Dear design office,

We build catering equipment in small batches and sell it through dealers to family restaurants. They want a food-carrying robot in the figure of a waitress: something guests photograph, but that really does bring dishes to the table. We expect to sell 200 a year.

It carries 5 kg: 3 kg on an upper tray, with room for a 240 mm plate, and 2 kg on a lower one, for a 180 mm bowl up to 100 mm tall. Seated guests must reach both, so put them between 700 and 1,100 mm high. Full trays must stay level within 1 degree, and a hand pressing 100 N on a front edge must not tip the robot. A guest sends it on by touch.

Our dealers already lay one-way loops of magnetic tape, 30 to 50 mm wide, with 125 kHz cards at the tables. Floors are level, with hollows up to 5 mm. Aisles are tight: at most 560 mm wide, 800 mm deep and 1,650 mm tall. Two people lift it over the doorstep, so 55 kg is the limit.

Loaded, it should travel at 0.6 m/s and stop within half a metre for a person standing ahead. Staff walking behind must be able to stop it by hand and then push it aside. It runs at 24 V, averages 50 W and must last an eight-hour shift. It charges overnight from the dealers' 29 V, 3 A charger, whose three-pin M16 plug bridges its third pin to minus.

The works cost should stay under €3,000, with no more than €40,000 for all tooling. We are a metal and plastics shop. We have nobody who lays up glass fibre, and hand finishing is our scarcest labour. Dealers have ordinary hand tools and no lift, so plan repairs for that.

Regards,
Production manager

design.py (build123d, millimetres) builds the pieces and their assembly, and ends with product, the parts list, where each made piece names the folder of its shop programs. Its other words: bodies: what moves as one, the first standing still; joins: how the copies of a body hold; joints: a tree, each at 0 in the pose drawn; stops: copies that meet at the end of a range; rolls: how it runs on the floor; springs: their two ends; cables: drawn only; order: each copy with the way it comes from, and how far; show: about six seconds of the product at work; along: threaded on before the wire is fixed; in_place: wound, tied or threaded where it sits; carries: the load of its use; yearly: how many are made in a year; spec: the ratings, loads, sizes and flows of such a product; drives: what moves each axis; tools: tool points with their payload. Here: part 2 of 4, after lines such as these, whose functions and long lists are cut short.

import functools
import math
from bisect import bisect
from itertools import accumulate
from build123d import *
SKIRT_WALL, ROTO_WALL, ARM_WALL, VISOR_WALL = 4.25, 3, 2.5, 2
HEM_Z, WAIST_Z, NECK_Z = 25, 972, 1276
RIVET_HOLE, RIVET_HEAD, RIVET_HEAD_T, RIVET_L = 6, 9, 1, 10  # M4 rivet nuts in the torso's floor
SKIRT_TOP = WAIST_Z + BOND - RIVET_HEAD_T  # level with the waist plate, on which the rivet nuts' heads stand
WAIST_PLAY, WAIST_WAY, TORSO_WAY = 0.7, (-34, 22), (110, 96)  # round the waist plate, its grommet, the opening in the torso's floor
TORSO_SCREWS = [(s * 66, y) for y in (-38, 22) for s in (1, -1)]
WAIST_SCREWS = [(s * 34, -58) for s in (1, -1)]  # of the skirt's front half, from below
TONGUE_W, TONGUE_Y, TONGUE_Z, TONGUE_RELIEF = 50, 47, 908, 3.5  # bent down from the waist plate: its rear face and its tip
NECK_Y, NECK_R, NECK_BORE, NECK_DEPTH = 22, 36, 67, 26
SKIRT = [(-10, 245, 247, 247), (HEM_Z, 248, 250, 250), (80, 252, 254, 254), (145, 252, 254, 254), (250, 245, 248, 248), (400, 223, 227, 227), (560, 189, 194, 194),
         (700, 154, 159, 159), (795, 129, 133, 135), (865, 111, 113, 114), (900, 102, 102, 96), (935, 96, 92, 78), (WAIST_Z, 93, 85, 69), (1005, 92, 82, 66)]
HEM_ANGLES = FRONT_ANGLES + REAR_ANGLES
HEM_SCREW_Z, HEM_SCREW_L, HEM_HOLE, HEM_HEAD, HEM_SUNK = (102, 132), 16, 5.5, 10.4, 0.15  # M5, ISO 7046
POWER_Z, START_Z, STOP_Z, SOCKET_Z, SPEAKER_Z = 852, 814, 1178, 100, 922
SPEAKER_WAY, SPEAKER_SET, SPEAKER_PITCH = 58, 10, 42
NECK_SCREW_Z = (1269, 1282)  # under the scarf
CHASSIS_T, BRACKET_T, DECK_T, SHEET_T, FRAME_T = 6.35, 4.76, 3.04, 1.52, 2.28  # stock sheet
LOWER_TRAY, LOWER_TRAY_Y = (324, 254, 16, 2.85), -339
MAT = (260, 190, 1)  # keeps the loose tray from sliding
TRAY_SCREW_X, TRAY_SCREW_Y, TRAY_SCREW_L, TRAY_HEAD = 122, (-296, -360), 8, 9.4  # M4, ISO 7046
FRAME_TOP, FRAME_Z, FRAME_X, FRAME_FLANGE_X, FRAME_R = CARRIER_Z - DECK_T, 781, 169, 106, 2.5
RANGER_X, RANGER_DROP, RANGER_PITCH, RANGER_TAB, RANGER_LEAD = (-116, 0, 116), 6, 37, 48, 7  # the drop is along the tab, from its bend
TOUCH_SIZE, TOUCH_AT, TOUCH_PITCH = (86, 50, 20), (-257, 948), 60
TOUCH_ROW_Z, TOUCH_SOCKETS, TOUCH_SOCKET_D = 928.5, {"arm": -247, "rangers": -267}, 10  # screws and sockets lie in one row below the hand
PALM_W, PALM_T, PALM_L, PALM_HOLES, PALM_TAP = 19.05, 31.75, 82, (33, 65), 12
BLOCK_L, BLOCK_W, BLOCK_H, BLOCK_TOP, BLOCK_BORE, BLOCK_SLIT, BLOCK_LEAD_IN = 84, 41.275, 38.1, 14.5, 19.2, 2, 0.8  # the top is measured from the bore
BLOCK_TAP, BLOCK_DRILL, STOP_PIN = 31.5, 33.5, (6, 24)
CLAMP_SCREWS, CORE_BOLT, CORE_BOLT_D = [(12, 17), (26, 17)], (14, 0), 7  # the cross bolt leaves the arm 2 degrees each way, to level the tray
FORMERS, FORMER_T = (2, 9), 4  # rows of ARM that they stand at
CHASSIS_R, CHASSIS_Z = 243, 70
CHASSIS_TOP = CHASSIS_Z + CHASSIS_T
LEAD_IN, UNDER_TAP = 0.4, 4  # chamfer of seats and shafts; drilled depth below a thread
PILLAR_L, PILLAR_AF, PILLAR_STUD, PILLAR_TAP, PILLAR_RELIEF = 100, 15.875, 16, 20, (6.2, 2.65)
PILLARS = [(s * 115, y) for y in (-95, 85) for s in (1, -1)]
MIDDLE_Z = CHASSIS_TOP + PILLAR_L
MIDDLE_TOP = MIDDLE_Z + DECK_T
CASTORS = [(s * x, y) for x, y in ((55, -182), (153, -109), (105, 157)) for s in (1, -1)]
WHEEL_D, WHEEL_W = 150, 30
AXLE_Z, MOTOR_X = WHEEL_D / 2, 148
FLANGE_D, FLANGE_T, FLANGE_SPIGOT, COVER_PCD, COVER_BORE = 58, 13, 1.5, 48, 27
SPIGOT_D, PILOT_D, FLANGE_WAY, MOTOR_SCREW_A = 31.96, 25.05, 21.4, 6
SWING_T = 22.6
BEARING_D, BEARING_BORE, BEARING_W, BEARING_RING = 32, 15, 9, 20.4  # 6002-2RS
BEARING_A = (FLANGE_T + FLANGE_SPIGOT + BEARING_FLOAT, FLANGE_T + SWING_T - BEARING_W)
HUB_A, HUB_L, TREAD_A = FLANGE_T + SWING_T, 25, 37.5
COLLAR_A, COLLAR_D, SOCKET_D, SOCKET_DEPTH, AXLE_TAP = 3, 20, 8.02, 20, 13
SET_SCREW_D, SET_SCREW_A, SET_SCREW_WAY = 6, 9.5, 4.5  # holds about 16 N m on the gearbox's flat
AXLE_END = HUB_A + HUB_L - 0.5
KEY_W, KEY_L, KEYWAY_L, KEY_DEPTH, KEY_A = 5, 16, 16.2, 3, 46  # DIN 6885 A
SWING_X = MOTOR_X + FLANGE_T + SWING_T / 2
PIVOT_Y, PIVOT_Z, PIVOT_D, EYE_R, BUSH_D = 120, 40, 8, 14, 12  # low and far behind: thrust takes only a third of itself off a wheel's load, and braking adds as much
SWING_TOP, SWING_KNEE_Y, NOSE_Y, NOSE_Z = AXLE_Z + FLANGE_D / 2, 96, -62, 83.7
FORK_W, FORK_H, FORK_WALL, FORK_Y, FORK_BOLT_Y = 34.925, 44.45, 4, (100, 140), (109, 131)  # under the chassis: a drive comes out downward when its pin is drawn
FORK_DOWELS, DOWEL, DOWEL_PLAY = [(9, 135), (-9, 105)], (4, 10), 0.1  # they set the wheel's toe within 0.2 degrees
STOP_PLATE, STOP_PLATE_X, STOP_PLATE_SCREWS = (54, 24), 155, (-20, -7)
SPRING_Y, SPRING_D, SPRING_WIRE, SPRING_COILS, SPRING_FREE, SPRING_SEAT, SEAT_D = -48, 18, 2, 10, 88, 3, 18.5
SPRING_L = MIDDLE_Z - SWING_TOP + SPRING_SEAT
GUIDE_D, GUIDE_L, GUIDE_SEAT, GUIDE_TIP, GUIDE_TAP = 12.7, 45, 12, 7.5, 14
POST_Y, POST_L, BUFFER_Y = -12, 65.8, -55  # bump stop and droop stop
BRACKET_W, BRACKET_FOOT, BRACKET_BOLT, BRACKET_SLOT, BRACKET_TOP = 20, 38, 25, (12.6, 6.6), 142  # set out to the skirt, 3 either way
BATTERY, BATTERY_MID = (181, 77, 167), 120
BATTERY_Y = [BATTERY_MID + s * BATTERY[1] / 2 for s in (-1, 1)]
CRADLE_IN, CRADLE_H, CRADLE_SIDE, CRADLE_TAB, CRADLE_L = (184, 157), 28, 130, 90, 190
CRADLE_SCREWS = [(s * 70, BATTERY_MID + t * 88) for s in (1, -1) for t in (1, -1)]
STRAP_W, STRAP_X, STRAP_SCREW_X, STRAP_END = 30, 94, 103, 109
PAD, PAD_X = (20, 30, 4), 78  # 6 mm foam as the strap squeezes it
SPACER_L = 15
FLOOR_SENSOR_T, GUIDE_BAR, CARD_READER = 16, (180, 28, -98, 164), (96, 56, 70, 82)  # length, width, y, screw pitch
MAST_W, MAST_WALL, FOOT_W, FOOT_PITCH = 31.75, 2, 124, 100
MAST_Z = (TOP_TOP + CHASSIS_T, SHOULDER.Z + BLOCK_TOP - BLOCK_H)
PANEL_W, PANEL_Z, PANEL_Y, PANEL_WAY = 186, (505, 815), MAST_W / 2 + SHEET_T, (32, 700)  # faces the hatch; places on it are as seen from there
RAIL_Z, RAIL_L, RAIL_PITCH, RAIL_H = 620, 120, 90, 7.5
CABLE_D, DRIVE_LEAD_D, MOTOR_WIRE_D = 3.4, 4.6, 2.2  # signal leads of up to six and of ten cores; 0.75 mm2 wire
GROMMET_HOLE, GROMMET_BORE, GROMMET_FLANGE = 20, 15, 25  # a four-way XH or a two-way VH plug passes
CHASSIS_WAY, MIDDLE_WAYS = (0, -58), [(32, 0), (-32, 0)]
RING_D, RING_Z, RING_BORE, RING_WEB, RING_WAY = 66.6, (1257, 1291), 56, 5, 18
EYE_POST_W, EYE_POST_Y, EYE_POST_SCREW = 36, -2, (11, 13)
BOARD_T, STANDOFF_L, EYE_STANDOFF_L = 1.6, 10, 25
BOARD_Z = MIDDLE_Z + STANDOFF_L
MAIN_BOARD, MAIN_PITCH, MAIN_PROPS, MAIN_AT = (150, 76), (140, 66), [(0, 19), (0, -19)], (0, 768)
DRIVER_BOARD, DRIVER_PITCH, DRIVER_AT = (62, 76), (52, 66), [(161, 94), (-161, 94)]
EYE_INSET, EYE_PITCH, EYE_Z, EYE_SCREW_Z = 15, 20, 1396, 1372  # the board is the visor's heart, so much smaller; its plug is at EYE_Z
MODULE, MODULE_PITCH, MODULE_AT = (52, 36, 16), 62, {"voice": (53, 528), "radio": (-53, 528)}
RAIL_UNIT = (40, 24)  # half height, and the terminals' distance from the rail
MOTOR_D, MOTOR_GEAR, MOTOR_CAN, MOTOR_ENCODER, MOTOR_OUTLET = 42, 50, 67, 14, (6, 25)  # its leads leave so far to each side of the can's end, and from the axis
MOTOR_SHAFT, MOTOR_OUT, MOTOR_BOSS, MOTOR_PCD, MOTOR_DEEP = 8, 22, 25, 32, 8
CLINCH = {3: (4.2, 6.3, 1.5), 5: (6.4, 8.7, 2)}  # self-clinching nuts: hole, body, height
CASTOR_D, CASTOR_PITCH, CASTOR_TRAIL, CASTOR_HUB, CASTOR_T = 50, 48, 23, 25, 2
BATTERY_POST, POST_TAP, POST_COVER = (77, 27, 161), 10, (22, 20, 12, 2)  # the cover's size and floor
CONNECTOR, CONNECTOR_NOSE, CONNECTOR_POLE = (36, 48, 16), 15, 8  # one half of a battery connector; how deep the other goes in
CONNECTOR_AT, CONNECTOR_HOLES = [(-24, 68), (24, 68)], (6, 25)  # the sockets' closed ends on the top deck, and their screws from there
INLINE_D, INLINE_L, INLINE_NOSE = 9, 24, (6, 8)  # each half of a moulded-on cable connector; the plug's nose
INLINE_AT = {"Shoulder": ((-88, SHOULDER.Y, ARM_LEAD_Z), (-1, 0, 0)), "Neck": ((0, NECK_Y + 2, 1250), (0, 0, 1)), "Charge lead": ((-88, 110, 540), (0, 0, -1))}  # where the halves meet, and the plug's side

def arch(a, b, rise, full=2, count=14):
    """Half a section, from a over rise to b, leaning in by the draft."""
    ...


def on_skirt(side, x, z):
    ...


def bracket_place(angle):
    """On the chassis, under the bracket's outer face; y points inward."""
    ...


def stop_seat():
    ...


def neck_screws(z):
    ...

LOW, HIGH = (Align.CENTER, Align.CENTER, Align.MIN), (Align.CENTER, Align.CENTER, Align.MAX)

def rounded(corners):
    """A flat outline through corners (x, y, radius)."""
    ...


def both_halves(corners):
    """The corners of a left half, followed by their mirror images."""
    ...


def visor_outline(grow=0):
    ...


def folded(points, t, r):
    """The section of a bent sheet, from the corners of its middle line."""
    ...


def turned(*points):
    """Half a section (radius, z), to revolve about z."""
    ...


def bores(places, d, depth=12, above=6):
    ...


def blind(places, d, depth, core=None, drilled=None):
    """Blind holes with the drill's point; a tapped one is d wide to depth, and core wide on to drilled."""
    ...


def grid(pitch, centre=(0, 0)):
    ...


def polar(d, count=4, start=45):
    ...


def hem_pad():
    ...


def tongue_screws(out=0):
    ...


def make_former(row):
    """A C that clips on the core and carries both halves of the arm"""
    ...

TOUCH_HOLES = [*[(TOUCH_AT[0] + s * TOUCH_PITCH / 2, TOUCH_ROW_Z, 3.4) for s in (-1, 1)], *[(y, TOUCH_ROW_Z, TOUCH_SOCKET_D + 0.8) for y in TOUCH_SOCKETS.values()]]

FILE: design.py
def make_palm_bar():
    """Its threads are cut after welding, in a jig that holds the core's shoulder leg."""
    with BuildPart() as bar:
        Box(PALM_L, PALM_W, PALM_T, align=(Align.MIN, Align.CENTER, Align.MAX))
        add(blind([Pos(x, 0) for x in PALM_HOLES], 5, PALM_TAP, 4.2, PALM_TAP + UNDER_TAP), mode=Mode.SUBTRACT)  # M5
    return bar.part


def block_screws():
    return [Pos(s * x, y, BLOCK_TOP) for s in (1, -1) for x, y in (CORE_BOLT, *CLAMP_SCREWS)]


def make_shoulder_block():
    """A slit clamp for both arm cores, which stop on a pin in its middle; it is finished before it is welded on the mast."""
    with BuildPart() as block:
        with Locations((0, -MAST_W / 2, BLOCK_TOP)):
            Box(BLOCK_L, BLOCK_W, BLOCK_H, align=(Align.CENTER, Align.MIN, Align.MAX))
        with Locations(Plane.YZ):
            Hole(BLOCK_BORE / 2)
        chamfer(block.edges().filter_by(GeomType.CIRCLE), BLOCK_LEAD_IN)
        Box(BLOCK_L, BLOCK_W, BLOCK_SLIT, align=(Align.CENTER, Align.MIN, Align.CENTER), mode=Mode.SUBTRACT)
        add(blind(block_screws(), 6, BLOCK_TAP, 5, BLOCK_DRILL), mode=Mode.SUBTRACT)  # M6, from above
        add(bores(block_screws(), 6.6, BLOCK_TOP), mode=Mode.SUBTRACT)
        add(bores([Pos()], STOP_PIN[0], BLOCK_H, 0), mode=Mode.SUBTRACT)  # H7
    return block.part


def make_mast():
    with BuildPart() as mast:
        with BuildSketch(Plane.XY.offset(MAST_Z[0])):
            RectangleRounded(MAST_W, MAST_W, 2 * MAST_WALL)
            RectangleRounded(MAST_W - 2 * MAST_WALL, MAST_W - 2 * MAST_WALL, MAST_WALL, mode=Mode.SUBTRACT)
        extrude(amount=MAST_Z[1] - MAST_Z[0])
    return mast.part


def pierced(outline, holes):
    """A flat outline less round holes, given as {diameter: places}."""
    with BuildSketch(mode=Mode.PRIVATE) as flat:
        add(outline)
        for d, places in holes.items():
            with Locations(*places):
                Circle(d / 2, mode=Mode.SUBTRACT)
    return flat.face()


def make_plate(outline, t, holes, tapped={}, reamed={}):
    with BuildPart() as plate:
        with BuildSketch():
            add(pierced(outline, holes))
        extrude(amount=t)
        for d, places in (*tapped.items(), *reamed.items()):
            with Locations(*places):
                Hole(d / 2)
    return plate.part


def castor_plates():
    return [Pos(x, y, CHASSIS_Z) for x, y in CASTORS]


def castor_bolts():
    return [tuple((place * Pos(x, y)).position)[:2] for place in castor_plates() for x, y in grid((CASTOR_PITCH, CASTOR_PITCH))]


def fork_bolts():
    return [(s * SWING_X, y) for s in (1, -1) for y in FORK_BOLT_Y]


def fork_dowels():
    """In the chassis, under which the forks hang upside down."""
    return [(s * SWING_X - x, y) for s in (1, -1) for x, y in FORK_DOWELS]


def stop_plate_screws():
    return [(s * (STOP_PLATE_X + x), BUFFER_Y) for s in (1, -1) for x in STOP_PLATE_SCREWS]


def oblong(size, r, centre=(0, 0)):
    return rounded([(*grid(size, centre)[k], r) for k in (0, 1, 3, 2)])


def stop_plate():
    """Carries the droop buffer under the swing arm's nose."""
    return oblong(STOP_PLATE, 4), CHASSIS_T, {5.5: [(x, 0) for x in STOP_PLATE_SCREWS]}


def bracket_bolts():
    return [tuple((bracket_place(a) * Pos(0, BRACKET_BOLT)).position)[:2] for a in HEM_ANGLES]


def sensor_screws():
    return [(s * pitch / 2, y) for _, _, y, pitch in (GUIDE_BAR, CARD_READER) for s in (1, -1)]


def chassis():
    """Outline, thickness, and the cut, tapped and reamed holes."""
    well = [(12, 26, 6), (140, 26, 4), (140, 36, 4), (156, 36, 4), (156, 80, 4),
            (223, 80, 12), (223, -80, 12), (182, -80, 4), (182, -68, 4), (156, -68, 4), (156, -37, 4), (140, -37, 4), (140, -26, 4), (12, -26, 6)]
    with BuildSketch(mode=Mode.PRIVATE) as flat:
        Circle(CHASSIS_R)
        for s in (1, -1):  # a whole drive passes through each well
            add(rounded([(s * x, y, r) for x, y, r in well]), mode=Mode.SUBTRACT)
    tapped = {6: castor_bolts() + bracket_bolts() + fork_bolts(), 5: CRADLE_SCREWS + stop_plate_screws(), 4: sensor_screws()}
    return flat.face(), CHASSIS_T, {9: PILLARS, GROMMET_HOLE: [CHASSIS_WAY]}, tapped, {DOWEL[0]: fork_dowels()}


def driver_posts():
    return [p for at in DRIVER_AT for p in grid(DRIVER_PITCH, at)]


def strap_screws():
    return [(s * STRAP_SCREW_X, BATTERY_MID) for s in (1, -1)]


def guide_screws():
    """Of both spring guides, then of both bump posts."""
    return [(s * SWING_X, y) for y in (SPRING_Y, POST_Y) for s in (1, -1)]


def middle_deck():
    outline = rounded(both_halves([(129, -109, 12), (194, -60, 20), (194, 138, 14), (96, 138, 4), (96, 36, 6)]))
    holes = {8.5: PILLARS, 6.6: guide_screws(), CLINCH[5][0]: strap_screws(), CLINCH[3][0]: driver_posts(), GROMMET_HOLE: MIDDLE_WAYS}
    return outline, DECK_T, holes


def main_posts():
    """These and the next two: x and z on the panel."""
    return grid(MAIN_PITCH, MAIN_AT) + [(MAIN_AT[0] + x, MAIN_AT[1] + z) for x, z in MAIN_PROPS]


def module_screws():
    return [(x + s * MODULE_PITCH / 2, z) for x, z in MODULE_AT.values() for s in (1, -1)]


def rail_screws():
    return [(s * RAIL_PITCH / 2, RAIL_Z) for s in (1, -1)]


def panel():
    """Welded behind the mast: switchgear, main board and modules, all in the hatch's opening."""
    outline = oblong((PANEL_W, PANEL_Z[1] - PANEL_Z[0]), 8, (0, sum(PANEL_Z) / 2))
    return outline, SHEET_T, {CLINCH[3][0]: main_posts() + module_screws(), 4.5: rail_screws(), GROMMET_HOLE: [PANEL_WAY]}


def connector_screws():
    return [(x, y + along) for x, y in CONNECTOR_AT for along in CONNECTOR_HOLES]


def top_deck():
    return rounded(both_halves([(129, -109, 12), (129, 99, 12)])), DECK_T, {8.5: PILLARS, 9: grid((FOOT_PITCH, FOOT_PITCH))}, {3: connector_screws()}


TONGUE_ROOT = TONGUE_Y - 2 * DECK_T - TONGUE_RELIEF
TONGUE_LINE = [(TONGUE_ROOT, SKIRT_TOP - DECK_T / 2), (TONGUE_Y - DECK_T / 2, SKIRT_TOP - DECK_T / 2), (TONGUE_Y - DECK_T / 2, TONGUE_Z)]


def waist_floor():
    """It fills the skirt's rim, but for the notch that the tongue leaves."""
    half, front, rear = (size - SKIRT_WALL - WAIST_PLAY for size in next(row for row in SKIRT if row[0] == WAIST_Z)[1:])
    a, b = Vector(-half, 0), Vector(half, 0)
    rim = arch(a, b, Vector(0, -front), count=12) + arch(b, a, Vector(0, rear), count=12)[1:]
    with BuildSketch(mode=Mode.PRIVATE) as flat:
        with BuildLine():
            for k in range(0, len(rim) - 1, 2):
                ThreePointArc(*rim[k:k + 3])
        make_face()
        RectangleRounded(MAST_W + 0.2, MAST_W + 0.2, 2 * MAST_WALL, mode=Mode.SUBTRACT)
        with Locations((0, TONGUE_ROOT)):
            RectangleRounded(TONGUE_W + 2 * TONGUE_RELIEF, rear, DECK_T / 2, align=(Align.CENTER, Align.MIN), mode=Mode.SUBTRACT)
    return pierced(flat.face(), {4.5: TORSO_SCREWS, GROMMET_HOLE: [WAIST_WAY]})


def waist_taps():
    return [Pos(x, y, SKIRT_TOP) for x, y in WAIST_SCREWS] + tongue_screws()


def make_waist_plate():
    """Welded round the mast: the torso stands on it, and both halves of the skirt are screwed to it."""
    with BuildPart() as plate:
        extrude(Plane.XY.offset(SKIRT_TOP) * waist_floor(), DECK_T, dir=(0, 0, -1))
        with BuildSketch(Plane.YZ):
            add(folded(TONGUE_LINE, DECK_T, DECK_T))
        extrude(amount=TONGUE_W / 2, both=True)
        add(bores(waist_taps(), 4, DECK_T + 1), mode=Mode.SUBTRACT)  # M4
    return plate.part


def mast_foot():
    return rounded(both_halves([(FOOT_W / 2, -FOOT_W / 2, 10), (FOOT_W / 2, FOOT_W / 2, 10)])), CHASSIS_T, {9: [*grid((FOOT_PITCH, FOOT_PITCH)), (0, 0)]}  # the middle hole vents the weld


def bearing_cover():
    return Face(Wire.make_circle(FLANGE_D / 2)), SHEET_T, {COVER_BORE: [(0, 0)], 4.5: polar(COVER_PCD)}


def make_pillar():
    """Hexagon bar, M8 inside at the foot and outside at the top, so that one stands on another."""
    with BuildPart() as pillar:
        with BuildSketch():
            RegularPolygon(PILLAR_AF / 2, 6, major_radius=False)
        extrude(amount=PILLAR_L)
        top = PILLAR_L + PILLAR_STUD
        root, wide = PILLAR_RELIEF
        revolve(turned((0, PILLAR_L), (root / 2, PILLAR_L), (root / 2, PILLAR_L + wide), (4, PILLAR_L + wide), (4, top - 1), (3, top), (0, top)), Axis.Z)
        add(blind([Rot(180, 0, 0)], 8, PILLAR_TAP, 6.8, PILLAR_TAP + UNDER_TAP), mode=Mode.SUBTRACT)
    return pillar.part


BRACKET_LINE = [(BRACKET_T / 2, BRACKET_TOP - CHASSIS_TOP), (BRACKET_T / 2, BRACKET_T / 2), (BRACKET_FOOT, BRACKET_T / 2)]


def make_skirt_bracket():
    with BuildPart() as bracket:
        with BuildSketch(Plane.YZ):
            add(folded(BRACKET_LINE, BRACKET_T, BRACKET_T))
        extrude(amount=BRACKET_W / 2, both=True)
        with BuildSketch():
            with Locations((0, BRACKET_BOLT)):
                SlotOverall(*BRACKET_SLOT, rotation=90)
        extrude(amount=BRACKET_T, mode=Mode.SUBTRACT)
        add(bores([Plane.XZ * Pos(0, z - CHASSIS_TOP) for z in HEM_SCREW_Z], 5), mode=Mode.SUBTRACT)  # M5
    return bracket.part


def cradle_line(inside):
    x = (inside + SHEET_T) / 2
    return [(-x, CRADLE_H), (-x, SHEET_T / 2), (x, SHEET_T / 2), (x, CRADLE_H)]


def cradle_floor():
    """The flat middle: it ends at the four bends, and runs on in four ears."""
    x, y, tab = CRADLE_IN[0] / 2 - SHEET_T, CRADLE_IN[1] / 2 - SHEET_T, CRADLE_TAB / 2
    quarter = [(x, CRADLE_SIDE / 2, 0), (x - 3, CRADLE_SIDE / 2, 0), (x - 3, CRADLE_L / 2, 5), (tab + 3, CRADLE_L / 2, 3), (tab + 3, y - 3, 1.4), (tab, y - 3, 1.4), (tab, y, 0)]
    return pierced(rounded(both_halves([*[(a, -b, r) for a, b, r in quarter[::-1]], *quarter])), {5.5: [(a, b - BATTERY_MID) for a, b in CRADLE_SCREWS]})


def make_battery_cradle():
    with BuildPart() as cradle:
        for plane, inside, wide in ((Plane.XZ, CRADLE_IN[0], CRADLE_SIDE), (Plane.YZ, CRADLE_IN[1], CRADLE_TAB)):
            with BuildSketch(plane):
                add(folded(cradle_line(inside), SHEET_T, SHEET_T))
            extrude(amount=wide / 2, both=True)
        extrude(cradle_floor(), SHEET_T, dir=(0, 0, 1))
    return cradle.part


BATTERY_TOP = CHASSIS_TOP + SHEET_T + BATTERY[2]
STRAP_H = BATTERY_TOP + PAD[2] - MIDDLE_TOP
STRAP_LINE = [(s * x, z + SHEET_T / 2) for s in (-1, 1) for x, z in [(STRAP_END, 0), (STRAP_X, 0), (STRAP_X, STRAP_H)][::-s]]


def make_battery_strap():
    with BuildPart() as strap:
        with BuildSketch(Plane.XZ):
            add(folded(STRAP_LINE, SHEET_T, SHEET_T))
        extrude(amount=STRAP_W / 2, both=True)
        add(bores([Pos(s * STRAP_SCREW_X, 0) for s in (1, -1)], 5.5), mode=Mode.SUBTRACT)
    return strap.part


def ring_screws():
    return [(s * EYE_POST_SCREW[0], EYE_POST_Y + EYE_POST_SCREW[1] - NECK_Y - 3) for s in (1, -1)]


def make_neck_ring():
    """Stands in the necks of torso and head; the eye post is screwed on its web."""
    h = RING_Z[1] - RING_Z[0]
    with BuildPart() as neck:
        revolve(turned((RING_BORE / 2, 0), (RING_D / 2 - LEAD_IN, 0), (RING_D / 2, LEAD_IN), (RING_D / 2, h - LEAD_IN), (RING_D / 2 - LEAD_IN, h), (RING_WAY / 2, h), (RING_WAY / 2, h - RING_WEB), (RING_BORE / 2, h - RING_WEB)), Axis.Z)
        add(bores([Pos(0, -NECK_Y, -RING_Z[0]) * p for z in NECK_SCREW_Z for p in neck_screws(z)] + [Pos(x, y, h) for x, y in ring_screws()], 4, 10), mode=Mode.SUBTRACT)
    return neck.part


EYE_POST_LINE = [(EYE_POST_Y + SHEET_T / 2, EYE_SCREW_Z + 7 - RING_Z[1]), (EYE_POST_Y + SHEET_T / 2, SHEET_T / 2), (EYE_POST_Y + EYE_POST_SCREW[1] + 3, SHEET_T / 2)]


def eye_screws(out=0):
    return [Plane((s * EYE_PITCH / 2, EYE_POST_Y - out, EYE_SCREW_Z), x_dir=(1, 0, 0), z_dir=(0, -1, 0)).location for s in (1, -1)]


def make_eye_post():
    with BuildPart() as post:
        with BuildSketch(Plane.YZ):
            add(folded(EYE_POST_LINE, SHEET_T, SHEET_T))
        extrude(amount=EYE_POST_W / 2, both=True)
        add(bores([Pos(x, y + NECK_Y) for x, y in ring_screws()], 4.5) + bores([Pos(0, 0, -RING_Z[1]) * p for p in eye_screws()], CLINCH[3][0]), mode=Mode.SUBTRACT)
    return post.part


def board(size, pitch, props=()):
    return rounded(both_halves([(size[0] / 2, -size[1] / 2, 3), (size[0] / 2, size[1] / 2, 3)])), BOARD_T, {3.2: [*grid(pitch), *props]}


def eye_board():
    return Pos(0, -EYE_Z) * visor_outline(-EYE_INSET), BOARD_T, {3.2: [(s * EYE_PITCH / 2, EYE_SCREW_Z - EYE_Z) for s in (1, -1)]}


# ================================================================ drives, all of it
def swing_outline():
    """About the axle: the pivot's eye behind, the nose for spring and stops ahead."""
    eye, r, top, nose = Vector(PIVOT_Y, PIVOT_Z - AXLE_Z), FLANGE_D / 2, SWING_TOP - AXLE_Z, NOSE_Z - AXLE_Z
    turn = math.atan2(eye.Y, eye.X) - math.acos((r - EYE_R) / eye.length)
    under, brow = Vector(math.cos(turn), math.sin(turn)), eye + Vector(0, EYE_R)
    with BuildSketch(mode=Mode.PRIVATE) as outline:
        with BuildLine():
            ThreePointArc(brow, eye + Vector(EYE_R, 0), eye + under * EYE_R)
            Line(eye + under * EYE_R, under * r)
            RadiusArc(under * r, (-r, 0), r)
            FilletPolyline((-r, 0), (-r, nose), (NOSE_Y + 3, nose), radius=6.5)
            RadiusArc((NOSE_Y + 3, nose), (NOSE_Y, nose + 3), 3)
            FilletPolyline((NOSE_Y, nose + 3), (NOSE_Y, top), (0, top), radius=2)
            FilletPolyline((0, top), (9, top), (SWING_KNEE_Y, brow.Y), brow, radius=30)
        make_face()
    return outline.face()


def make_swing_arm():
    """The same on both sides: it holds the axle's two bearings."""
    with BuildPart() as arm:
        extrude(swing_outline(), SWING_T, dir=(0, 0, 1))
        with Locations((0, 0, SWING_T)):
            Hole(BEARING_D / 2)  # H7
            with Locations((PIVOT_Y, PIVOT_Z - AXLE_Z)):
                Hole(BUSH_D / 2)  # H7
        chamfer([e for e in arm.edges().filter_by(GeomType.CIRCLE) if e.is_closed], LEAD_IN)
        with Locations(*polar(COVER_PCD)):
            Hole(4.5 / 2)
        add(bores([Plane((SPRING_Y, SWING_TOP - AXLE_Z, SWING_T / 2), z_dir=(0, 1, 0)).location], SEAT_D, SPRING_SEAT), mode=Mode.SUBTRACT)
    return arm.part


def make_motor_flange():
    """Centres the gearbox's boss on the bearing bore; the side hole lets a key reach the set screw."""
    top, spigot, pilot, way = FLANGE_T + FLANGE_SPIGOT, SPIGOT_D / 2, PILOT_D / 2, FLANGE_WAY / 2
    with BuildPart() as flange:
        revolve(turned((pilot + LEAD_IN, 0), (FLANGE_D / 2, 0), (FLANGE_D / 2, FLANGE_T), (spigot, FLANGE_T), (spigot, top - LEAD_IN), (spigot - LEAD_IN, top), (COVER_BORE / 2, top), (COVER_BORE / 2, FLANGE_T),
                       (way, FLANGE_T), (way, COLLAR_A), (pilot, COLLAR_A), (pilot, LEAD_IN)), Axis.Z)
        with Locations(*[(x, y, top) for x, y in polar(MOTOR_PCD)]):
            CounterBoreHole(4.3 / 2, 7.5 / 2, top - MOTOR_SCREW_A)
        with Locations(*polar(COVER_PCD)):
            Hole(4 / 2)  # M4
        add(bores([Plane((FLANGE_D / 2, 0, SET_SCREW_A), z_dir=(1, 0, 0)).location], SET_SCREW_WAY, FLANGE_D / 2), mode=Mode.SUBTRACT)
    return flange.part


def make_axle():
    r, collar = BEARING_BORE / 2, COLLAR_D / 2
    with BuildPart() as axle:
        revolve(turned((0, COLLAR_A), (collar - LEAD_IN, COLLAR_A), (collar, COLLAR_A + LEAD_IN), (collar, BEARING_A[0]), (r, BEARING_A[0]), (r, AXLE_END - LEAD_IN), (r - LEAD_IN, AXLE_END), (0, AXLE_END)), Axis.Z)
        add(blind([Pos(0, 0, COLLAR_A) * Rot(180, 0, 0)], SOCKET_D, SOCKET_DEPTH, MOTOR_SHAFT - 0.2, SOCKET_DEPTH + 1), mode=Mode.SUBTRACT)  # for the gearbox's shaft
        add(blind([Pos(0, 0, AXLE_END)], 5, AXLE_TAP, 4.2, AXLE_TAP + UNDER_TAP), mode=Mode.SUBTRACT)  # M5
        add(bores([Plane((collar, 0, SET_SCREW_A), z_dir=(1, 0, 0)).location], SET_SCREW_D, collar - 1), mode=Mode.SUBTRACT)  # M6
        with BuildSketch(Plane((r - KEY_DEPTH, 0, KEY_A), x_dir=(0, 0, 1), z_dir=(1, 0, 0))):
            SlotOverall(KEYWAY_L, KEY_W)
        extrude(amount=KEY_W, mode=Mode.SUBTRACT)
    return axle.part


SPACER_RING = (BEARING_BORE + 0.2, 19, BEARING_A[1] - BEARING_A[0] - BEARING_W)  # bore, outside, length


def make_sleeve(bore, d, length):
    with BuildPart() as sleeve:
        Cylinder(d / 2, length, align=LOW)
        Hole(bore / 2)
    return sleeve.part

def make_pivot_fork():
    with BuildPart() as fork:
        with BuildSketch(Plane.XZ.offset(-FORK_Y[1])):
            Rectangle(FORK_W, FORK_H, align=(Align.CENTER, Align.MIN))
            with Locations((0, FORK_WALL)):
                Rectangle(FORK_W - 2 * FORK_WALL, FORK_H, align=(Align.CENTER, Align.MIN), mode=Mode.SUBTRACT)
        extrude(amount=FORK_Y[1] - FORK_Y[0])
        with Locations(Plane.YZ * Pos(PIVOT_Y, CHASSIS_Z - PIVOT_Z)):
            Hole(PIVOT_D / 2)  # reamed in line
        add(bores([Pos(0, y, FORK_WALL) for y in FORK_BOLT_Y], 6.6), mode=Mode.SUBTRACT)
        add(bores([Pos(x, y, FORK_WALL) for x, y in FORK_DOWELS], DOWEL[0] + DOWEL_PLAY), mode=Mode.SUBTRACT)  # reamed
    return fork.part


PIN_D, PIN_HEAD, PIN_GROOVE, PIN_L, PIN_CENTRE = PIVOT_D - 0.04, (12, 2.5), (6, FORK_W + 0.2, 0.8), FORK_W + 3.5, 2


def make_pivot_pin():
    r, (head, high), (groove, at, wide) = PIN_D / 2, PIN_HEAD, PIN_GROOVE
    with BuildPart() as pin:
        revolve(turned((0, -high), (head / 2, -high), (head / 2, 0), (r, 0), (r, at), (groove / 2, at), (groove / 2, at + wide), (r, at + wide), (r, PIN_L - LEAD_IN), (r - LEAD_IN, PIN_L), (PIN_CENTRE * math.tan(math.pi / 6), PIN_L), (0, PIN_L - PIN_CENTRE)), Axis.Z)
    return pin.part


def make_spring_guide():
    """Hangs from the middle deck inside the spring; it tapers, as the spring's foot swings 4 fore and aft."""
    r = GUIDE_D / 2
    with BuildPart() as guide:
        revolve(turned((0, 0), (r - LEAD_IN, 0), (r, -LEAD_IN), (r, -GUIDE_SEAT), (GUIDE_TIP / 2, -GUIDE_L), (0, -GUIDE_L)), Axis.Z)
        add(blind([Pos()], 6, GUIDE_TAP, 5, GUIDE_TAP + UNDER_TAP), mode=Mode.SUBTRACT)  # M6
    return guide.part


def make_bump_post():
    """Hangs from the middle deck over the axle, with a buffer on its tip."""
    with BuildPart() as post:
        Cylinder(GUIDE_D / 2, POST_L, align=HIGH)
        chamfer(post.edges().filter_by(GeomType.CIRCLE), LEAD_IN)
        add(blind([Pos()], 6, GUIDE_TAP, 5, GUIDE_TAP + UNDER_TAP), mode=Mode.SUBTRACT)  # M6
    return post.part


def on_axle(side, a=0):
    """On a wheel's axis, a from the gearbox's face; z points outward, and the motor's leads leave upward."""
    return Plane((side * (MOTOR_X + a), 0, AXLE_Z), x_dir=(0, -side, 0), z_dir=(side, 0, 0)).location


# ================================================================ bought parts
def make_screw(kind, d, length):
    """ISO 4762 cap, ISO 7380 button, ISO 7046 countersunk or ISO 7045 pan head with a cross recess, or ISO 4026 set screw."""
    r, lead = d / 2, 0.1 * d
    head, high, key = {"cap": ({4: 7, 6: 10, 8: 13}.get(d), d, {4: 3, 6: 5, 8: 6}.get(d)), "button": ({4: 7.6, 5: 9.5, 6: 10.5}.get(d), 0.55 * d, {4: 2.5, 5: 3, 6: 4}.get(d)),
                       "sunk": ({4: TRAY_HEAD, 5: HEM_HEAD}.get(d), 0, 0), "pan": (5.6, 2.4, 0), "set": (d, 0, d / 2)}[kind]
    h = head / 2
    top = {"cap": [(r, 0), (h, 0), (h, 0.9 * high), (0.9 * h, high)], "sunk": [(r, r - h), (h, 0)], "set": [(r, 0)]}.get(
        kind, [(r, 0), (h, 0), (h, 0.2 * high), (0.87 * h, 0.55 * high), (0.68 * h, 0.83 * high), (0.48 * h, high)])
    with BuildPart() as screw:
        revolve(turned((0, -length), (r - lead, -length), (r, lead - length), *top, (0, high)), Axis.Z)
        with BuildSketch(Plane.XY.offset(high)):
            if key:
                RegularPolygon(key / 2, 6, major_radius=False)
            else:
                arms = (d, 0.22 * d) if kind == "sunk" else (2.8, 0.7)
                Rectangle(*arms)
                Rectangle(*arms, rotation=90)
        extrude(amount=-0.42 * d, mode=Mode.SUBTRACT)
    return screw.part


def make_nut(bore, af, high, collar=0, z=0):
    with BuildPart() as nut:
        with BuildSketch(Plane.XY.offset(z)):
            RegularPolygon(af / 2, 6, major_radius=False)
        extrude(amount=high)
        if collar:
            Cylinder(0.46 * af, high + collar, align=LOW)
        Hole(bore / 2)
    return nut.part


def make_clinch_nut(m):
    hole, body, high = CLINCH[m]
    with BuildPart() as nut:
        revolve(turned((m / 2, -0.9), (hole / 2, -0.9), (hole / 2, 0), (body / 2, 0), (body / 2, high), (m / 2, high)), Axis.Z)
    return nut.part


def make_rivet_nut():
    """Before it is set: its neck then folds to a collar behind the wall"""
    with BuildPart() as nut:
        revolve(turned((2.35, RIVET_HEAD_T), (RIVET_HEAD / 2, RIVET_HEAD_T), (RIVET_HEAD / 2, 0), (RIVET_HOLE / 2, 0), (RIVET_HOLE / 2, LEAD_IN - RIVET_L), (RIVET_HOLE / 2 - LEAD_IN, -RIVET_L),
                       (2, -RIVET_L), (2, -5.5), (2.35, -5.5)), Axis.Z)
    return nut.part


def make_dowel(d, length):
    with BuildPart() as dowel:
        Cylinder(d / 2, length, align=LOW)
        chamfer(dowel.edges().filter_by(GeomType.CIRCLE), 0.1 * d)
    return dowel.part


def make_pad(size):
    with BuildPart() as pad:
        Box(*size, align=LOW)
    return pad.part


def make_cable_tie():
    """Round the mast and up to three leads on its +y face."""
    half, crown = MAST_W / 2, MAST_W / 2 + CABLE_D / 2
    with BuildPart() as tie:
        for grow, mode in ((1.2, Mode.ADD), (0, Mode.SUBTRACT)):
            with BuildSketch():
                RectangleRounded(MAST_W + 2 * grow, MAST_W + 2 * grow, 2 * MAST_WALL + grow)
                with Locations((0, crown)):
                    SlotOverall(3 * CABLE_D + 0.6 + 2 * grow, CABLE_D + 0.2 + 2 * grow)
                make_hull()
            extrude(amount=1.8, both=True, mode=mode)
        with Locations((half + 2.3, 0)):
            Box(4.6, 6.4, 6.2)  # its head
    return tie.part


def make_insert():
    with BuildPart() as insert:
        Cylinder(5 / 2, 4, align=HIGH)
        Hole(4 / 2)
    return insert.part


def make_e_clip():
    with BuildPart() as clip:  # DIN 6799, 6
        with BuildSketch():
            Circle(6)
            Circle(PIN_GROOVE[0] / 2, mode=Mode.SUBTRACT)
            Rectangle(5.3, 8, align=(Align.CENTER, Align.MAX), mode=Mode.SUBTRACT)
        extrude(amount=0.7)
    return clip.part


def make_bush():
    with BuildPart() as bush:
        revolve(turned((PIVOT_D / 2, -6), (BUSH_D / 2 - 0.4, -6), (BUSH_D / 2, -5.6), (BUSH_D / 2, 0), (8, 0), (8, 2), (PIVOT_D / 2, 2)), Axis.Z)
    return bush.part


def make_key():
    with BuildPart() as key:
        with BuildSketch():
            SlotOverall(KEY_L, KEY_W)
        extrude(amount=KEY_W)
        chamfer(key.edges().group_by(Axis.Z)[0] + key.edges().group_by(Axis.Z)[-1], 0.3)
    return key.part


def make_buffer():
    with BuildPart() as buffer:
        Cone(4.2, 5, 3, align=HIGH)
    return buffer.part


def make_standoff(length):
    with BuildPart() as standoff:
        with BuildSketch():
            RegularPolygon(5.5 / 2, 6, major_radius=False, rotation=30)
        extrude(amount=length)
        Cylinder(1.2, 0.75, align=HIGH)
        with Locations((0, 0, -0.75)):
            Cylinder(3 / 2, 5.25, align=HIGH)
        with Locations((0, 0, length)):
            Hole(3 / 2, 6)
    return standoff.part


def make_grommet(t):
    with BuildPart() as grommet:
        with Locations((0, 0, 1), (0, 0, -t - 1)):
            Cylinder(GROMMET_FLANGE / 2, 2)
        fillet(grommet.edges().filter_by(GeomType.CIRCLE), 0.8)
        Cylinder(GROMMET_HOLE / 2, t, align=HIGH)
        Hole(GROMMET_BORE / 2)
    return grommet.part


def make_gearbox():
    with BuildPart() as box:
        Cylinder(MOTOR_D / 2, MOTOR_GEAR, align=HIGH)
        chamfer(box.edges().filter_by(GeomType.CIRCLE), 0.4)
        Cylinder(MOTOR_BOSS / 2, 2.5, align=LOW)
        with Locations(*polar(MOTOR_PCD)):
            Cylinder(4 / 2, 2 * MOTOR_DEEP, mode=Mode.SUBTRACT)
        Cylinder(MOTOR_SHAFT / 2 + 0.1, 2 * MOTOR_DEEP, mode=Mode.SUBTRACT)
    return box.part


def make_motor():
    end = -MOTOR_GEAR - MOTOR_CAN
    with BuildPart() as motor:
        with Locations((0, 0, end)):
            Cylinder(MOTOR_D / 2 - 0.1, MOTOR_CAN, align=LOW)
            fillet(motor.edges().group_by(Axis.Z)[0], 1.2)
            Cylinder(0.45 * MOTOR_D, MOTOR_ENCODER, align=HIGH)  # encoder under its cap
        with Locations(*[(0, 0, end + s * MOTOR_OUTLET[0]) for s in (1, -1)]):  # outlets of the motor's wires and the encoder's lead
            Box(8, MOTOR_OUTLET[1], 9, align=(Align.CENTER, Align.MAX, Align.CENTER))
    return motor.part


def make_motor_shaft():
    with BuildPart() as shaft:
        with Locations((0, 0, -MOTOR_DEEP)):
            Cylinder(MOTOR_SHAFT / 2, MOTOR_OUT + MOTOR_DEEP, align=LOW)
        chamfer(shaft.edges().group_by(Axis.Z)[-1], 0.4)
        with Locations((MOTOR_SHAFT - 1, 0, MOTOR_OUT)):
            Box(MOTOR_SHAFT, MOTOR_SHAFT, 16, align=HIGH, mode=Mode.SUBTRACT)  # the flat
    return shaft.part


def make_wheel_centre():
    a, b, rim, bore = TREAD_A - HUB_A, TREAD_A - HUB_A + WHEEL_W, WHEEL_D / 2 - 10, BEARING_BORE / 2 + 0.015
    with BuildPart() as centre:
        revolve(turned((bore + 0.5, 0), (10, 0), (10, 2.5), (17, 2.5), (18, 12), (rim - 6, 12), (rim - 4, a), (rim, a), (rim, b), (rim - 4, b), (rim - 6, 18), (18, 18), (17, HUB_L), (bore, HUB_L), (bore, 0.5)), Axis.Z)
        Box(BEARING_BORE / 2 + 2.3, KEY_W + 0.03, 3 * HUB_L, align=(Align.MIN, Align.CENTER, Align.CENTER), mode=Mode.SUBTRACT)  # keyway, DIN 6885
        with Locations(*polar(78, 6)):
            Hole(11)
    return centre.part


def make_wheel_tread():
    with BuildPart() as tread:
        Cylinder(WHEEL_D / 2, WHEEL_W, align=LOW)
        fillet(tread.edges().filter_by(GeomType.CIRCLE), 5)
        Hole(WHEEL_D / 2 - 10)
    return tread.part


def make_castor_plate():
    with BuildPart() as plate:
        with BuildSketch():
            RectangleRounded(60, 60, 5)
            with GridLocations(CASTOR_PITCH, CASTOR_PITCH, 2, 2):
                Circle(6.2 / 2, mode=Mode.SUBTRACT)
        extrude(amount=-CASTOR_T)
        revolve(turned((0, -CASTOR_T), (14.4, -CASTOR_T), (18.4, -5.6), (4, -5.6), (4, -12.2), (5.8, -12.2), (3.6, -14), (0, -14)), Axis.Z)  # upper race and king pin
    return plate.part


def make_castor_fork():
    top, axle = -10, CASTOR_D / 2 - CHASSIS_Z
    with BuildPart() as fork:
        with BuildSketch(Plane.YZ):  # a crown and two legs
            with Locations((0, top - CHASSIS_Z)):
                RectangleRounded(CASTOR_HUB + 2 * CASTOR_T, 2 * CHASSIS_Z, 5)
                RectangleRounded(CASTOR_HUB, 2 * CHASSIS_Z - 2 * CASTOR_T, 3, mode=Mode.SUBTRACT)
        extrude(amount=2 * CASTOR_D, both=True)
        with BuildSketch(Plane.XZ):
            with Locations((-CASTOR_TRAIL, axle)):
                Circle(7.8)
            with Locations((0, top - 4)):
                Rectangle(40, 8)
            make_hull()
        extrude(amount=CASTOR_D, both=True, mode=Mode.INTERSECT)
        with Locations((0, 0, top)):  # lower race
            Cone(20, 18.4, 4, align=LOW)
            Cylinder(4.1, 24, mode=Mode.SUBTRACT)
        with Locations(Location((-CASTOR_TRAIL, 0, axle), (90, 0, 0))):
            Cylinder(3, CASTOR_HUB + 2 * CASTOR_T + 9.6)
        for s in (-1, 1):  # bolt head and nut
            with BuildSketch(Plane((-CASTOR_TRAIL, s * (CASTOR_HUB / 2 + CASTOR_T), axle), (1, 0, 0), (0, s, 0))):
                RegularPolygon(4.8, 6, major_radius=False)
            extrude(amount=3.9)
    return fork.part


def make_castor_wheel():
    with BuildPart() as wheel:
        with Locations(Location((-CASTOR_TRAIL, 0, CASTOR_D / 2 - CHASSIS_Z), (90, 0, 0))):
            Cylinder(CASTOR_D / 2, 20)
            fillet(wheel.edges().filter_by(GeomType.CIRCLE), 3.2)
            with Locations((0, 0, 10), (0, 0, -10)):
                Cylinder(0.33 * CASTOR_D, 12, mode=Mode.SUBTRACT)
            Cylinder(7.4, CASTOR_HUB - 0.4)
            Cylinder(3.1, 2 * CASTOR_HUB, mode=Mode.SUBTRACT)
    return wheel.part


def make_battery():
    with BuildPart() as battery:
        with BuildSketch():
            RectangleRounded(*BATTERY[:2], 4)
        extrude(amount=BATTERY[2])
        fillet(battery.edges().group_by(Axis.Z)[0], 2)
        with Locations(*[(s * BATTERY_POST[0], -BATTERY_POST[1], BATTERY[2] - 14) for s in (1, -1)]):
            Box(30, 26, 20, align=LOW, mode=Mode.SUBTRACT)
            Cylinder(6, BATTERY_POST[2] - BATTERY[2] + 14, align=LOW)  # terminal
        add(bores(battery_posts(), 5, POST_TAP), mode=Mode.SUBTRACT)  # M5
    return battery.part


def battery_posts():
    """Plus, then minus."""
    return [Pos(s * BATTERY_POST[0], -BATTERY_POST[1], BATTERY_POST[2]) for s in (-1, 1)]


def make_post_cover():
    """An insulated terminal, with or without a fuse in it; its screw lies deep in a well."""
    with BuildPart() as cover:
        Box(*POST_COVER[:3], align=LOW)
        fillet(cover.edges().filter_by(Axis.Z), 3)
        with Locations((0, 0, POST_COVER[2])):
            CounterBoreHole(5.5 / 2, 10.5 / 2, POST_COVER[2] - POST_COVER[3])
    return cover.part


def make_connector(socket):
    """The socket or the plug of a keyed battery connector, from the socket's closed end along y."""
    wide, long, high = CONNECTOR
    with BuildPart() as half:
        with Locations((0, 0 if socket else long, 0)):
            Box(wide, long if socket else long - CONNECTOR_NOSE, high, align=(Align.CENTER, Align.MIN, Align.MIN))
        chamfer(half.edges().filter_by(Axis.Y), 1.5)
        play = 0.2 * socket
        with BuildSketch(Plane.XZ.offset(-long)):
            with Locations((0, high / 2)):
                Trapezoid(wide - 5 + play, high - 5 + play, 70)
        extrude(amount=CONNECTOR_NOSE + play, mode=Mode.SUBTRACT if socket else Mode.ADD)
        if socket:
            with Locations(*[(0, y) for y in CONNECTOR_HOLES]):
                Hole(3.6 / 2)
    return half.part


def make_inline(plug):
    """The plug (above z = 0) or the socket of a round cable connector, keyed by a flat; it tapers to its cable."""
    way, r, (nose, deep) = 1 if plug else -1, INLINE_D / 2, INLINE_NOSE
    with BuildPart() as half:
        revolve(turned((0, 0), (r - 0.5, 0), (r, way * 0.5), (r, way * (INLINE_L - 8)), (r - 1.7, way * INLINE_L), (0, way * INLINE_L)), Axis.Z)
        with BuildSketch():
            Circle(nose / 2 - 0.02 * way)
            with Locations((nose - 0.7, 0)):
                Rectangle(nose, nose, mode=Mode.SUBTRACT)
        extrude(amount=-deep + 0.1 * way, mode=Mode.ADD if plug else Mode.SUBTRACT)
    return half.part


def make_button_body():
    with BuildPart() as body:
        revolve(turned((0, -3.4), (8.6, -3.4), (8.6, 1.7), (9.7, 1.7), (9.7, 2.2), (11.7, 2.2), (12.5, 1.4), (12.5, 0), (11, 0), (11, -16), (10, -16), (10, -30), (0, -30)), Axis.Z)
        with Locations((0, 0, -30)):
            with Locations((0, 0), *polar(11, 4, 0)):
                Box(0.5, 2.8, 7, align=HIGH)  # tabs
    return body.part


def make_button_cap(raised=0.3):
    with BuildPart() as cap:
        with Locations((0, 0, -0.3)):
            Cylinder(8.5, 2.5 + raised, align=LOW)
        fillet(cap.edges().sort_by(Axis.Z)[-1], 0.25)
    return cap.part


def make_charge_socket():
    with BuildPart() as socket:
        revolve(turned((0, -7), (6.6, -7), (6.6, 2.5), (9, 2.5), (9.5, 2), (9.5, 0), (8, 0), (8, -14), (0, -14)), Axis.Z)
        with Locations(*[(x, y, -7) for x, y in polar(7.6, 3, 90)]):
            Cylinder(1, 7, align=LOW)
        with Locations(*[(x, y, -14) for x, y in polar(7.6, 3, 90)]):
            Cylinder(1, 4, align=HIGH)
    return socket.part


def make_speaker():
    """Its flange's face is z = 0; the magnet lies at -z."""
    with BuildPart() as speaker:
        with BuildSketch():
            RectangleRounded(52, 52, 5)
            with Locations(*grid((SPEAKER_PITCH, SPEAKER_PITCH))):
                Circle(3.4 / 2, mode=Mode.SUBTRACT)
        extrude(amount=-1)
        revolve(turned((0, 0), (23.4, 0), (22, -18), (19, -18), (19, -21), (20, -21), (20, -29), (19, -29), (19, -32), (0, -32)), Axis.Z)
        revolve(turned((0, 1), (22, 1), (22, 0), (8.6, -14), (5, -12), (0, -11)), Axis.Z, mode=Mode.SUBTRACT)  # the cone
    return speaker.part


def make_ranger():
    with BuildPart() as ranger:
        with BuildSketch():
            SlotOverall(RANGER_PITCH + 7.5, 7.5)
            with Locations((RANGER_PITCH / 2, 0), (-RANGER_PITCH / 2, 0)):
                Circle(3.2 / 2, mode=Mode.SUBTRACT)
        extrude(amount=1.5)
        Box(29.5, 13, 12, align=LOW)
        with Locations((0, 0, 12)):
            Box(26, 8.5, 1.5, align=LOW)  # the window
        Cylinder(RANGER_LEAD / 2 - 0.4, 3, align=HIGH)  # its plug, which keeps the lead off the tab's edge
    return ranger.part


def touch_row(places):
    return [(TOUCH_AT[0] - y, TOUCH_ROW_Z - TOUCH_AT[1]) for y in places]


def make_touch_box():
    with BuildPart() as box:
        Box(*TOUCH_SIZE, align=LOW)
        fillet(box.edges().filter_by(Axis.Z), 2.5)
        chamfer(box.edges().group_by(Axis.Z)[-1], 1)
        with BuildSketch(Plane.XY.offset(TOUCH_SIZE[2])):  # the seam round its glass, and the touch ring
            RectangleRounded(TOUCH_SIZE[0] - 5, TOUCH_SIZE[1] - 5, 1.5)
            RectangleRounded(TOUCH_SIZE[0] - 6.5, TOUCH_SIZE[1] - 6.5, 0.8, mode=Mode.SUBTRACT)
            Circle(13)
            Circle(11, mode=Mode.SUBTRACT)
        extrude(amount=-0.5, mode=Mode.SUBTRACT)
        with Locations(*touch_row([y for y, _, _ in TOUCH_HOLES[:2]])):
            Cylinder(3 / 2, 7, align=LOW, mode=Mode.SUBTRACT)
        for at, poles in zip(touch_row(TOUCH_SOCKETS.values()), (6, 5)):  # keyed sockets for the arm's lead and the rangers'
            with Locations(at):
                Cylinder(TOUCH_SOCKET_D / 2, FRAME_T + 1, align=HIGH)
                Box(1.25 * poles + 0.8, 4.2, FRAME_T + 1, align=HIGH, mode=Mode.SUBTRACT)
    return box.part


def make_floor_sensor(length, width, _, pitch):
    with BuildPart() as sensor:
        with BuildSketch():
            RectangleRounded(length, width, 4)
            with Locations((pitch / 2, 0), (-pitch / 2, 0)):
                Circle(4.5 / 2, mode=Mode.SUBTRACT)
        extrude(amount=-FLOOR_SENSOR_T)
    return sensor.part


def make_module():
    with BuildPart() as module:
        with BuildSketch():
            RectangleRounded(MODULE_PITCH + 9, 20, 3)
            with Locations((MODULE_PITCH / 2, 0), (-MODULE_PITCH / 2, 0)):
                Circle(3.4 / 2, mode=Mode.SUBTRACT)
        extrude(amount=2)
        with BuildSketch():
            RectangleRounded(*MODULE[:2], 3)
        extrude(amount=MODULE[2])
    return module.part


def make_rail():
    """Top-hat rail 35 x 7.5, EN 60715."""
    with BuildPart() as rail:
        with BuildSketch(Plane.YZ):
            add(rounded(both_halves([(13.5, 0, 0), (13.5, RAIL_H - 1, 0), (17.5, RAIL_H - 1, 0), (17.5, RAIL_H, 0), (12.5, RAIL_H, 0), (12.5, 1, 0)])))
        extrude(amount=RAIL_L / 2, both=True)
        with Locations((RAIL_PITCH / 2, 0), (-RAIL_PITCH / 2, 0)):
            Hole(4.5 / 2)
    return rail.part


def make_rail_unit(depth, lever=False, wide=18):
    """A unit that snaps on the rail with two barbed arms, whose front is z = 0; its terminals are at both ends."""
    with BuildPart() as unit:
        with BuildSketch(Plane.YZ):
            add(rounded(both_halves([(16.4, 0, 0), (16.4, 14, 0), (17.55, 14, 0), (17.55, -1.05, 0), (16.9, -1.05, 0), (18, -4, 0), (19, -4, 0), (19, 14, 0), (20.4, 14, 0), (20.4, -4, 0),
                                     (RAIL_UNIT[0], -4, 0), (RAIL_UNIT[0], 38, 2), (22.5, 38, 0), (22.5, depth, 2)])))
        extrude(amount=wide / 2 - 0.05, both=True)
        if lever:
            with Locations((0, 6, depth)):
                Box(12, 7, 9, align=LOW)
    return unit.part


# ================================================================ assembly
SIDES = (1, -1)  # left, right
UNDER = Rot(180, 0, 0)


def lying(places, z, under=False):
    return [Pos(x, y, z) * (UNDER if under else Rot()) for x, y in places]


def across(x, y, z, side):
    """At a point on the left or its mirror image, with z pointing outward."""
    return Plane((side * x, y, z), x_dir=(0, 1, 0), z_dir=(side, 0, 0)).location


def on_panel(x, z, out=0):
    """On the panel's rear face, with z pointing at the hatch."""
    return Plane((-x, PANEL_Y + out, z), x_dir=(-1, 0, 0), z_dir=(0, 1, 0)).location


BUTTON_SEATS = [on_skirt(-1, 0, POWER_Z).location, on_skirt(-1, 0, START_Z).location, stop_seat().location]
BUTTON_NUT_SET = (SKIRT_WALL + 1.03, SKIRT_WALL + 0.95, ROTO_WALL + 0.3)  # the nuts' corners bear on the curved walls
SOCKET_SEAT, SPEAKER_SEAT = on_skirt(1, 0, SOCKET_Z).location, on_skirt(-1, 0, SPEAKER_Z).offset(-SPEAKER_SET).location
CASTOR_PLACES = [Pos(x, y, CHASSIS_Z) * Rot(0, 0, -90) for x, y in CASTORS]
BATTERY_PLACES = [Pos(0, y, CHASSIS_TOP + SHEET_T) * Rot(0, 0, 180 * k) for k, y in enumerate(BATTERY_Y)]
SENSOR_Z, PLATES_Z, LOWER_FLOOR_Z = CHASSIS_Z - SPACER_L, CHASSIS_Z - CHASSIS_T, FRAME_Z + FRAME_T + MAT[2] + LOWER_TRAY[3]
MAIN_OUT = STANDOFF_L - SHEET_T
MAIN_PLACE, DRIVER_PLACES = on_panel(*MAIN_AT, MAIN_OUT), [Pos(x, y, BOARD_Z) * Rot(0, 0, 180) for x, y in DRIVER_AT]
INLINE = {name: Plane(at, z_dir=way).location for name, (at, way) in INLINE_AT.items()}
EYE_PLACE = Plane((0, EYE_POST_Y - EYE_STANDOFF_L, EYE_Z), x_dir=(1, 0, 0), z_dir=(0, -1, 0)).location

if __name__ == "__main__":
    cap4, cap6, cap8 = make_screw("cap", 4, 12), make_screw("cap", 6, 30), make_screw("cap", 8, 20)
    long4, torso4, hatch4, short4, post4, carrier4 = (make_screw("button", 4, length) for length in (35, 16, 10, 8, 6, 5))
    short5, post5, long5 = (make_screw("button", 5, length) for length in (8, 10, 12))
    short6, middle6, long6 = (make_screw("button", 6, length) for length in (8, 10, 12))
    sunk4, sunk5, pan3, set6 = make_screw("sunk", 4, TRAY_SCREW_L), make_screw("sunk", 5, HEM_SCREW_L), make_screw("pan", 3, 6), make_screw("set", SET_SCREW_D, 6)
    pan3_short, pan3_long, socket3, tapping = make_screw("pan", 3, 5), make_screw("pan", 3, 8), make_screw("pan", 3, 20), make_screw("pan", 2.9, 6.5)
    clinch3, clinch5, clinch_standoff = make_clinch_nut(3), make_clinch_nut(5), make_sleeve(3, CLINCH[3][0], STANDOFF_L)
    lock4, lock8, button_nut = make_nut(4, 7, 3.2, 1.8), make_nut(8, 13, 6.8, 2.4), make_nut(22.08, 25, 3, z=-5)
    pillar, bracket, swing_arm, flange, axle, fork, pin, guide = make_pillar(), make_skirt_bracket(), make_swing_arm(), make_motor_flange(), make_axle(), make_pivot_fork(), make_pivot_pin(), make_spring_guide()
    cover, droop_plate, bump_post, dowel, rivet_nut = make_plate(*bearing_cover()), make_plate(*stop_plate()), make_bump_post(), make_dowel(*DOWEL), make_rivet_nut()
    inline_plug, inline_socket = make_inline(True), make_inline(False)
    post_cover, battery_socket, battery_plug = make_post_cover(), make_connector(True), make_connector(False)
    spacer_ring, spring = make_sleeve(*SPACER_RING), make_sleeve(SPRING_D - 2 * SPRING_WIRE, SPRING_D, SPRING_L)
    inner_ring, outer_ring = make_sleeve(BEARING_BORE, BEARING_RING, BEARING_W), make_sleeve(BEARING_RING + 0.6, BEARING_D, BEARING_W)
    gearbox, motor, shaft, centre, tread, key, bush, clip = make_gearbox(), make_motor(), make_motor_shaft(), make_wheel_centre(), make_wheel_tread(), make_key(), make_bush(), make_e_clip()
    washer, spacer, insert, buffer, pad, tie = make_sleeve(5.3, 25, 1.5), make_sleeve(4.3, 8, SPACER_L), make_insert(), make_buffer(), make_pad(PAD), make_cable_tie()
    castor_plate, castor_fork, castor_wheel = make_castor_plate(), make_castor_fork(), make_castor_wheel()
    deck_grommet, end_stop = make_grommet(DECK_T), make_rail_unit(44, wide=8)
    eye_standoff, driver = make_standoff(EYE_STANDOFF_L), make_plate(*board(DRIVER_BOARD, DRIVER_PITCH))
    battery, button, button_cap, ranger, palm_bar = make_battery(), make_button_body(), make_button_cap(), make_ranger(), make_palm_bar()
    upper_former, wrist_former, doubler = make_former(FORMERS[0]), make_former(FORMERS[1]), make_plate(*hem_pad())

    assembly = Compound(children=[
        Pos(0, 0, CHASSIS_Z) * make_plate(*chassis()),  # Chassis plate-1
        *[p * castor_plate for p in castor_plates()],  # Castor plate
        *[p * castor_fork for p in CASTOR_PLACES],  # Castor fork
        *[p * castor_wheel for p in CASTOR_PLACES],  # Castor wheel
        *[p * short6 for p in lying(castor_bolts(), CHASSIS_Z - CASTOR_T, True)],  # Castor screw
        Pos(*CHASSIS_WAY, CHASSIS_TOP) * make_grommet(CHASSIS_T),  # Chassis grommet-1
        *[p * spacer for p in lying(sensor_screws(), SENSOR_Z)],  # Sensor spacer
        Pos(0, GUIDE_BAR[2], SENSOR_Z) * make_floor_sensor(*GUIDE_BAR),  # Guide sensor-1
        Pos(0, CARD_READER[2], SENSOR_Z) * make_floor_sensor(*CARD_READER),  # Card reader-1
        *[p * long4 for p in lying(sensor_screws(), SENSOR_Z - FLOOR_SENSOR_T, True)],  # Sensor screw
        *[Pos(s * STOP_PLATE_X, BUFFER_Y, PLATES_Z) * Rot(0, 0, 90 - 90 * s) * droop_plate for s in SIDES],  # Stop plate
        *[p * long5 for p in lying(stop_plate_screws(), PLATES_Z, True)],  # Plate screw
        *[p * dowel for p in lying(fork_dowels(), CHASSIS_TOP, True)],  # Fork dowel
        *[Pos(s * SWING_X, 0, CHASSIS_Z) * Rot(0, 180, 0) * fork for s in SIDES],  # Pivot fork
        *[p * middle6 for p in lying(fork_bolts(), CHASSIS_Z - FORK_WALL, True)],  # Fork screw
        *[Pos(s * SWING_X, BUFFER_Y, CHASSIS_Z) * UNDER * buffer for s in SIDES],  # Droop buffer
        *[on_axle(s) * gearbox for s in SIDES],  # Gearbox
        *[on_axle(s) * motor for s in SIDES],  # Motor
        *[on_axle(s) * shaft for s in SIDES],  # Gearbox shaft
        *[on_axle(s) * flange for s in SIDES],  # Motor flange
        *[on_axle(s, MOTOR_SCREW_A) * Pos(x, y) * cap4 for s in SIDES for x, y in polar(MOTOR_PCD)],  # Motor screw
        *[on_axle(s) * axle for s in SIDES],  # Axle
        *[on_axle(s, SET_SCREW_A) * Pos(MOTOR_SHAFT / 2 - 1 + 6, 0) * Rot(0, 90, 0) * set6 for s in SIDES],  # Set screw
        *[on_axle(s, a) * inner_ring for s in SIDES for a in BEARING_A],  # Bearing inner ring
        *[on_axle(s, a) * outer_ring for s in SIDES for a in BEARING_A],  # Bearing outer ring
        *[on_axle(s, BEARING_A[0] + BEARING_W) * spacer_ring for s in SIDES],  # Bearing spacer
        *[across(s * SWING_X - SWING_T / 2, 0, AXLE_Z, 1) * swing_arm for s in SIDES],  # Swing arm
        *[across(t * s * SWING_X + SWING_T / 2, PIVOT_Y, PIVOT_Z, t) * bush for s in SIDES for t in SIDES],  # Pivot bush
        *[on_axle(s, HUB_A) * cover for s in SIDES],  # Bearing cover
        *[on_axle(s, HUB_A + SHEET_T) * Pos(x, y) * long4 for s in SIDES for x, y in polar(COVER_PCD)],  # Cover screw
        *[on_axle(s, KEY_A) * Pos(BEARING_BORE / 2 - KEY_DEPTH, 0) * Rot(0, 90, 0) * key for s in SIDES],  # Key
        *[on_axle(s, HUB_A) * centre for s in SIDES],  # Wheel centre
        *[on_axle(s, TREAD_A) * tread for s in SIDES],  # Wheel tread
        *[on_axle(s, HUB_A + HUB_L) * washer for s in SIDES],  # Wheel washer
        *[on_axle(s, HUB_A + HUB_L + 1.5) * long5 for s in SIDES],  # Wheel screw
        *[across(SWING_X - FORK_W / 2, PIVOT_Y, PIVOT_Z, s) * pin for s in SIDES],  # Pivot pin
        *[across(SWING_X - FORK_W / 2 + PIN_GROOVE[1] + 0.05, PIVOT_Y, PIVOT_Z, s) * Rot(0, 0, 90 + 90 * s) * clip for s in SIDES],  # Pivot clip
        Pos(0, BATTERY_MID, CHASSIS_TOP) * make_battery_cradle(),  # Battery cradle-1
        *[p * short5 for p in lying(CRADLE_SCREWS, CHASSIS_TOP + SHEET_T)],  # Cradle screw
        *[p * battery for p in BATTERY_PLACES],  # Battery
        *[p * battery_posts()[0] * post_cover for p in BATTERY_PLACES],  # Terminal fuse
        *[p * battery_posts()[1] * post_cover for p in BATTERY_PLACES],  # Terminal cover
        *[p * at * Pos(0, 0, POST_COVER[3]) * post5 for p in BATTERY_PLACES for at in battery_posts()],  # Terminal screw
        *[bracket_place(a) * bracket for a in HEM_ANGLES],  # Skirt bracket
        *[p * middle6 for p in lying(bracket_bolts(), CHASSIS_TOP + BRACKET_T)],  # Bracket screw
        *[p * pillar for z in (CHASSIS_TOP, MIDDLE_TOP) for p in lying(PILLARS, z)],  # Pillar
        *[p * cap8 for p in lying(PILLARS, CHASSIS_Z, True)],  # Pillar screw
        *[Pos(s * SWING_X, SPRING_Y, MIDDLE_Z - SPRING_L) * spring for s in SIDES],  # Suspension spring
        Pos(0, 0, MIDDLE_Z) * make_plate(*middle_deck()),  # Middle deck-1
        *[Pos(s * SWING_X, SPRING_Y, MIDDLE_Z) * guide for s in SIDES],  # Spring guide
        *[Pos(s * SWING_X, POST_Y, MIDDLE_Z) * bump_post for s in SIDES],  # Bump post
        *[Pos(s * SWING_X, POST_Y, MIDDLE_Z - POST_L) * buffer for s in SIDES],  # Bump buffer
        *[p * long6 for p in lying(guide_screws(), MIDDLE_TOP)],  # Guide screw
        *[p * deck_grommet for p in lying(MIDDLE_WAYS, MIDDLE_TOP) + lying([WAIST_WAY], SKIRT_TOP)],  # Deck grommet
        *[p * clinch5 for p in lying(strap_screws(), MIDDLE_Z, True)],  # Strap nut
        Pos(0, BATTERY_MID, MIDDLE_TOP) * make_battery_strap(),  # Battery strap-1
        *[Pos(s * PAD_X, BATTERY_MID, BATTERY_TOP) * pad for s in SIDES],  # Strap pad
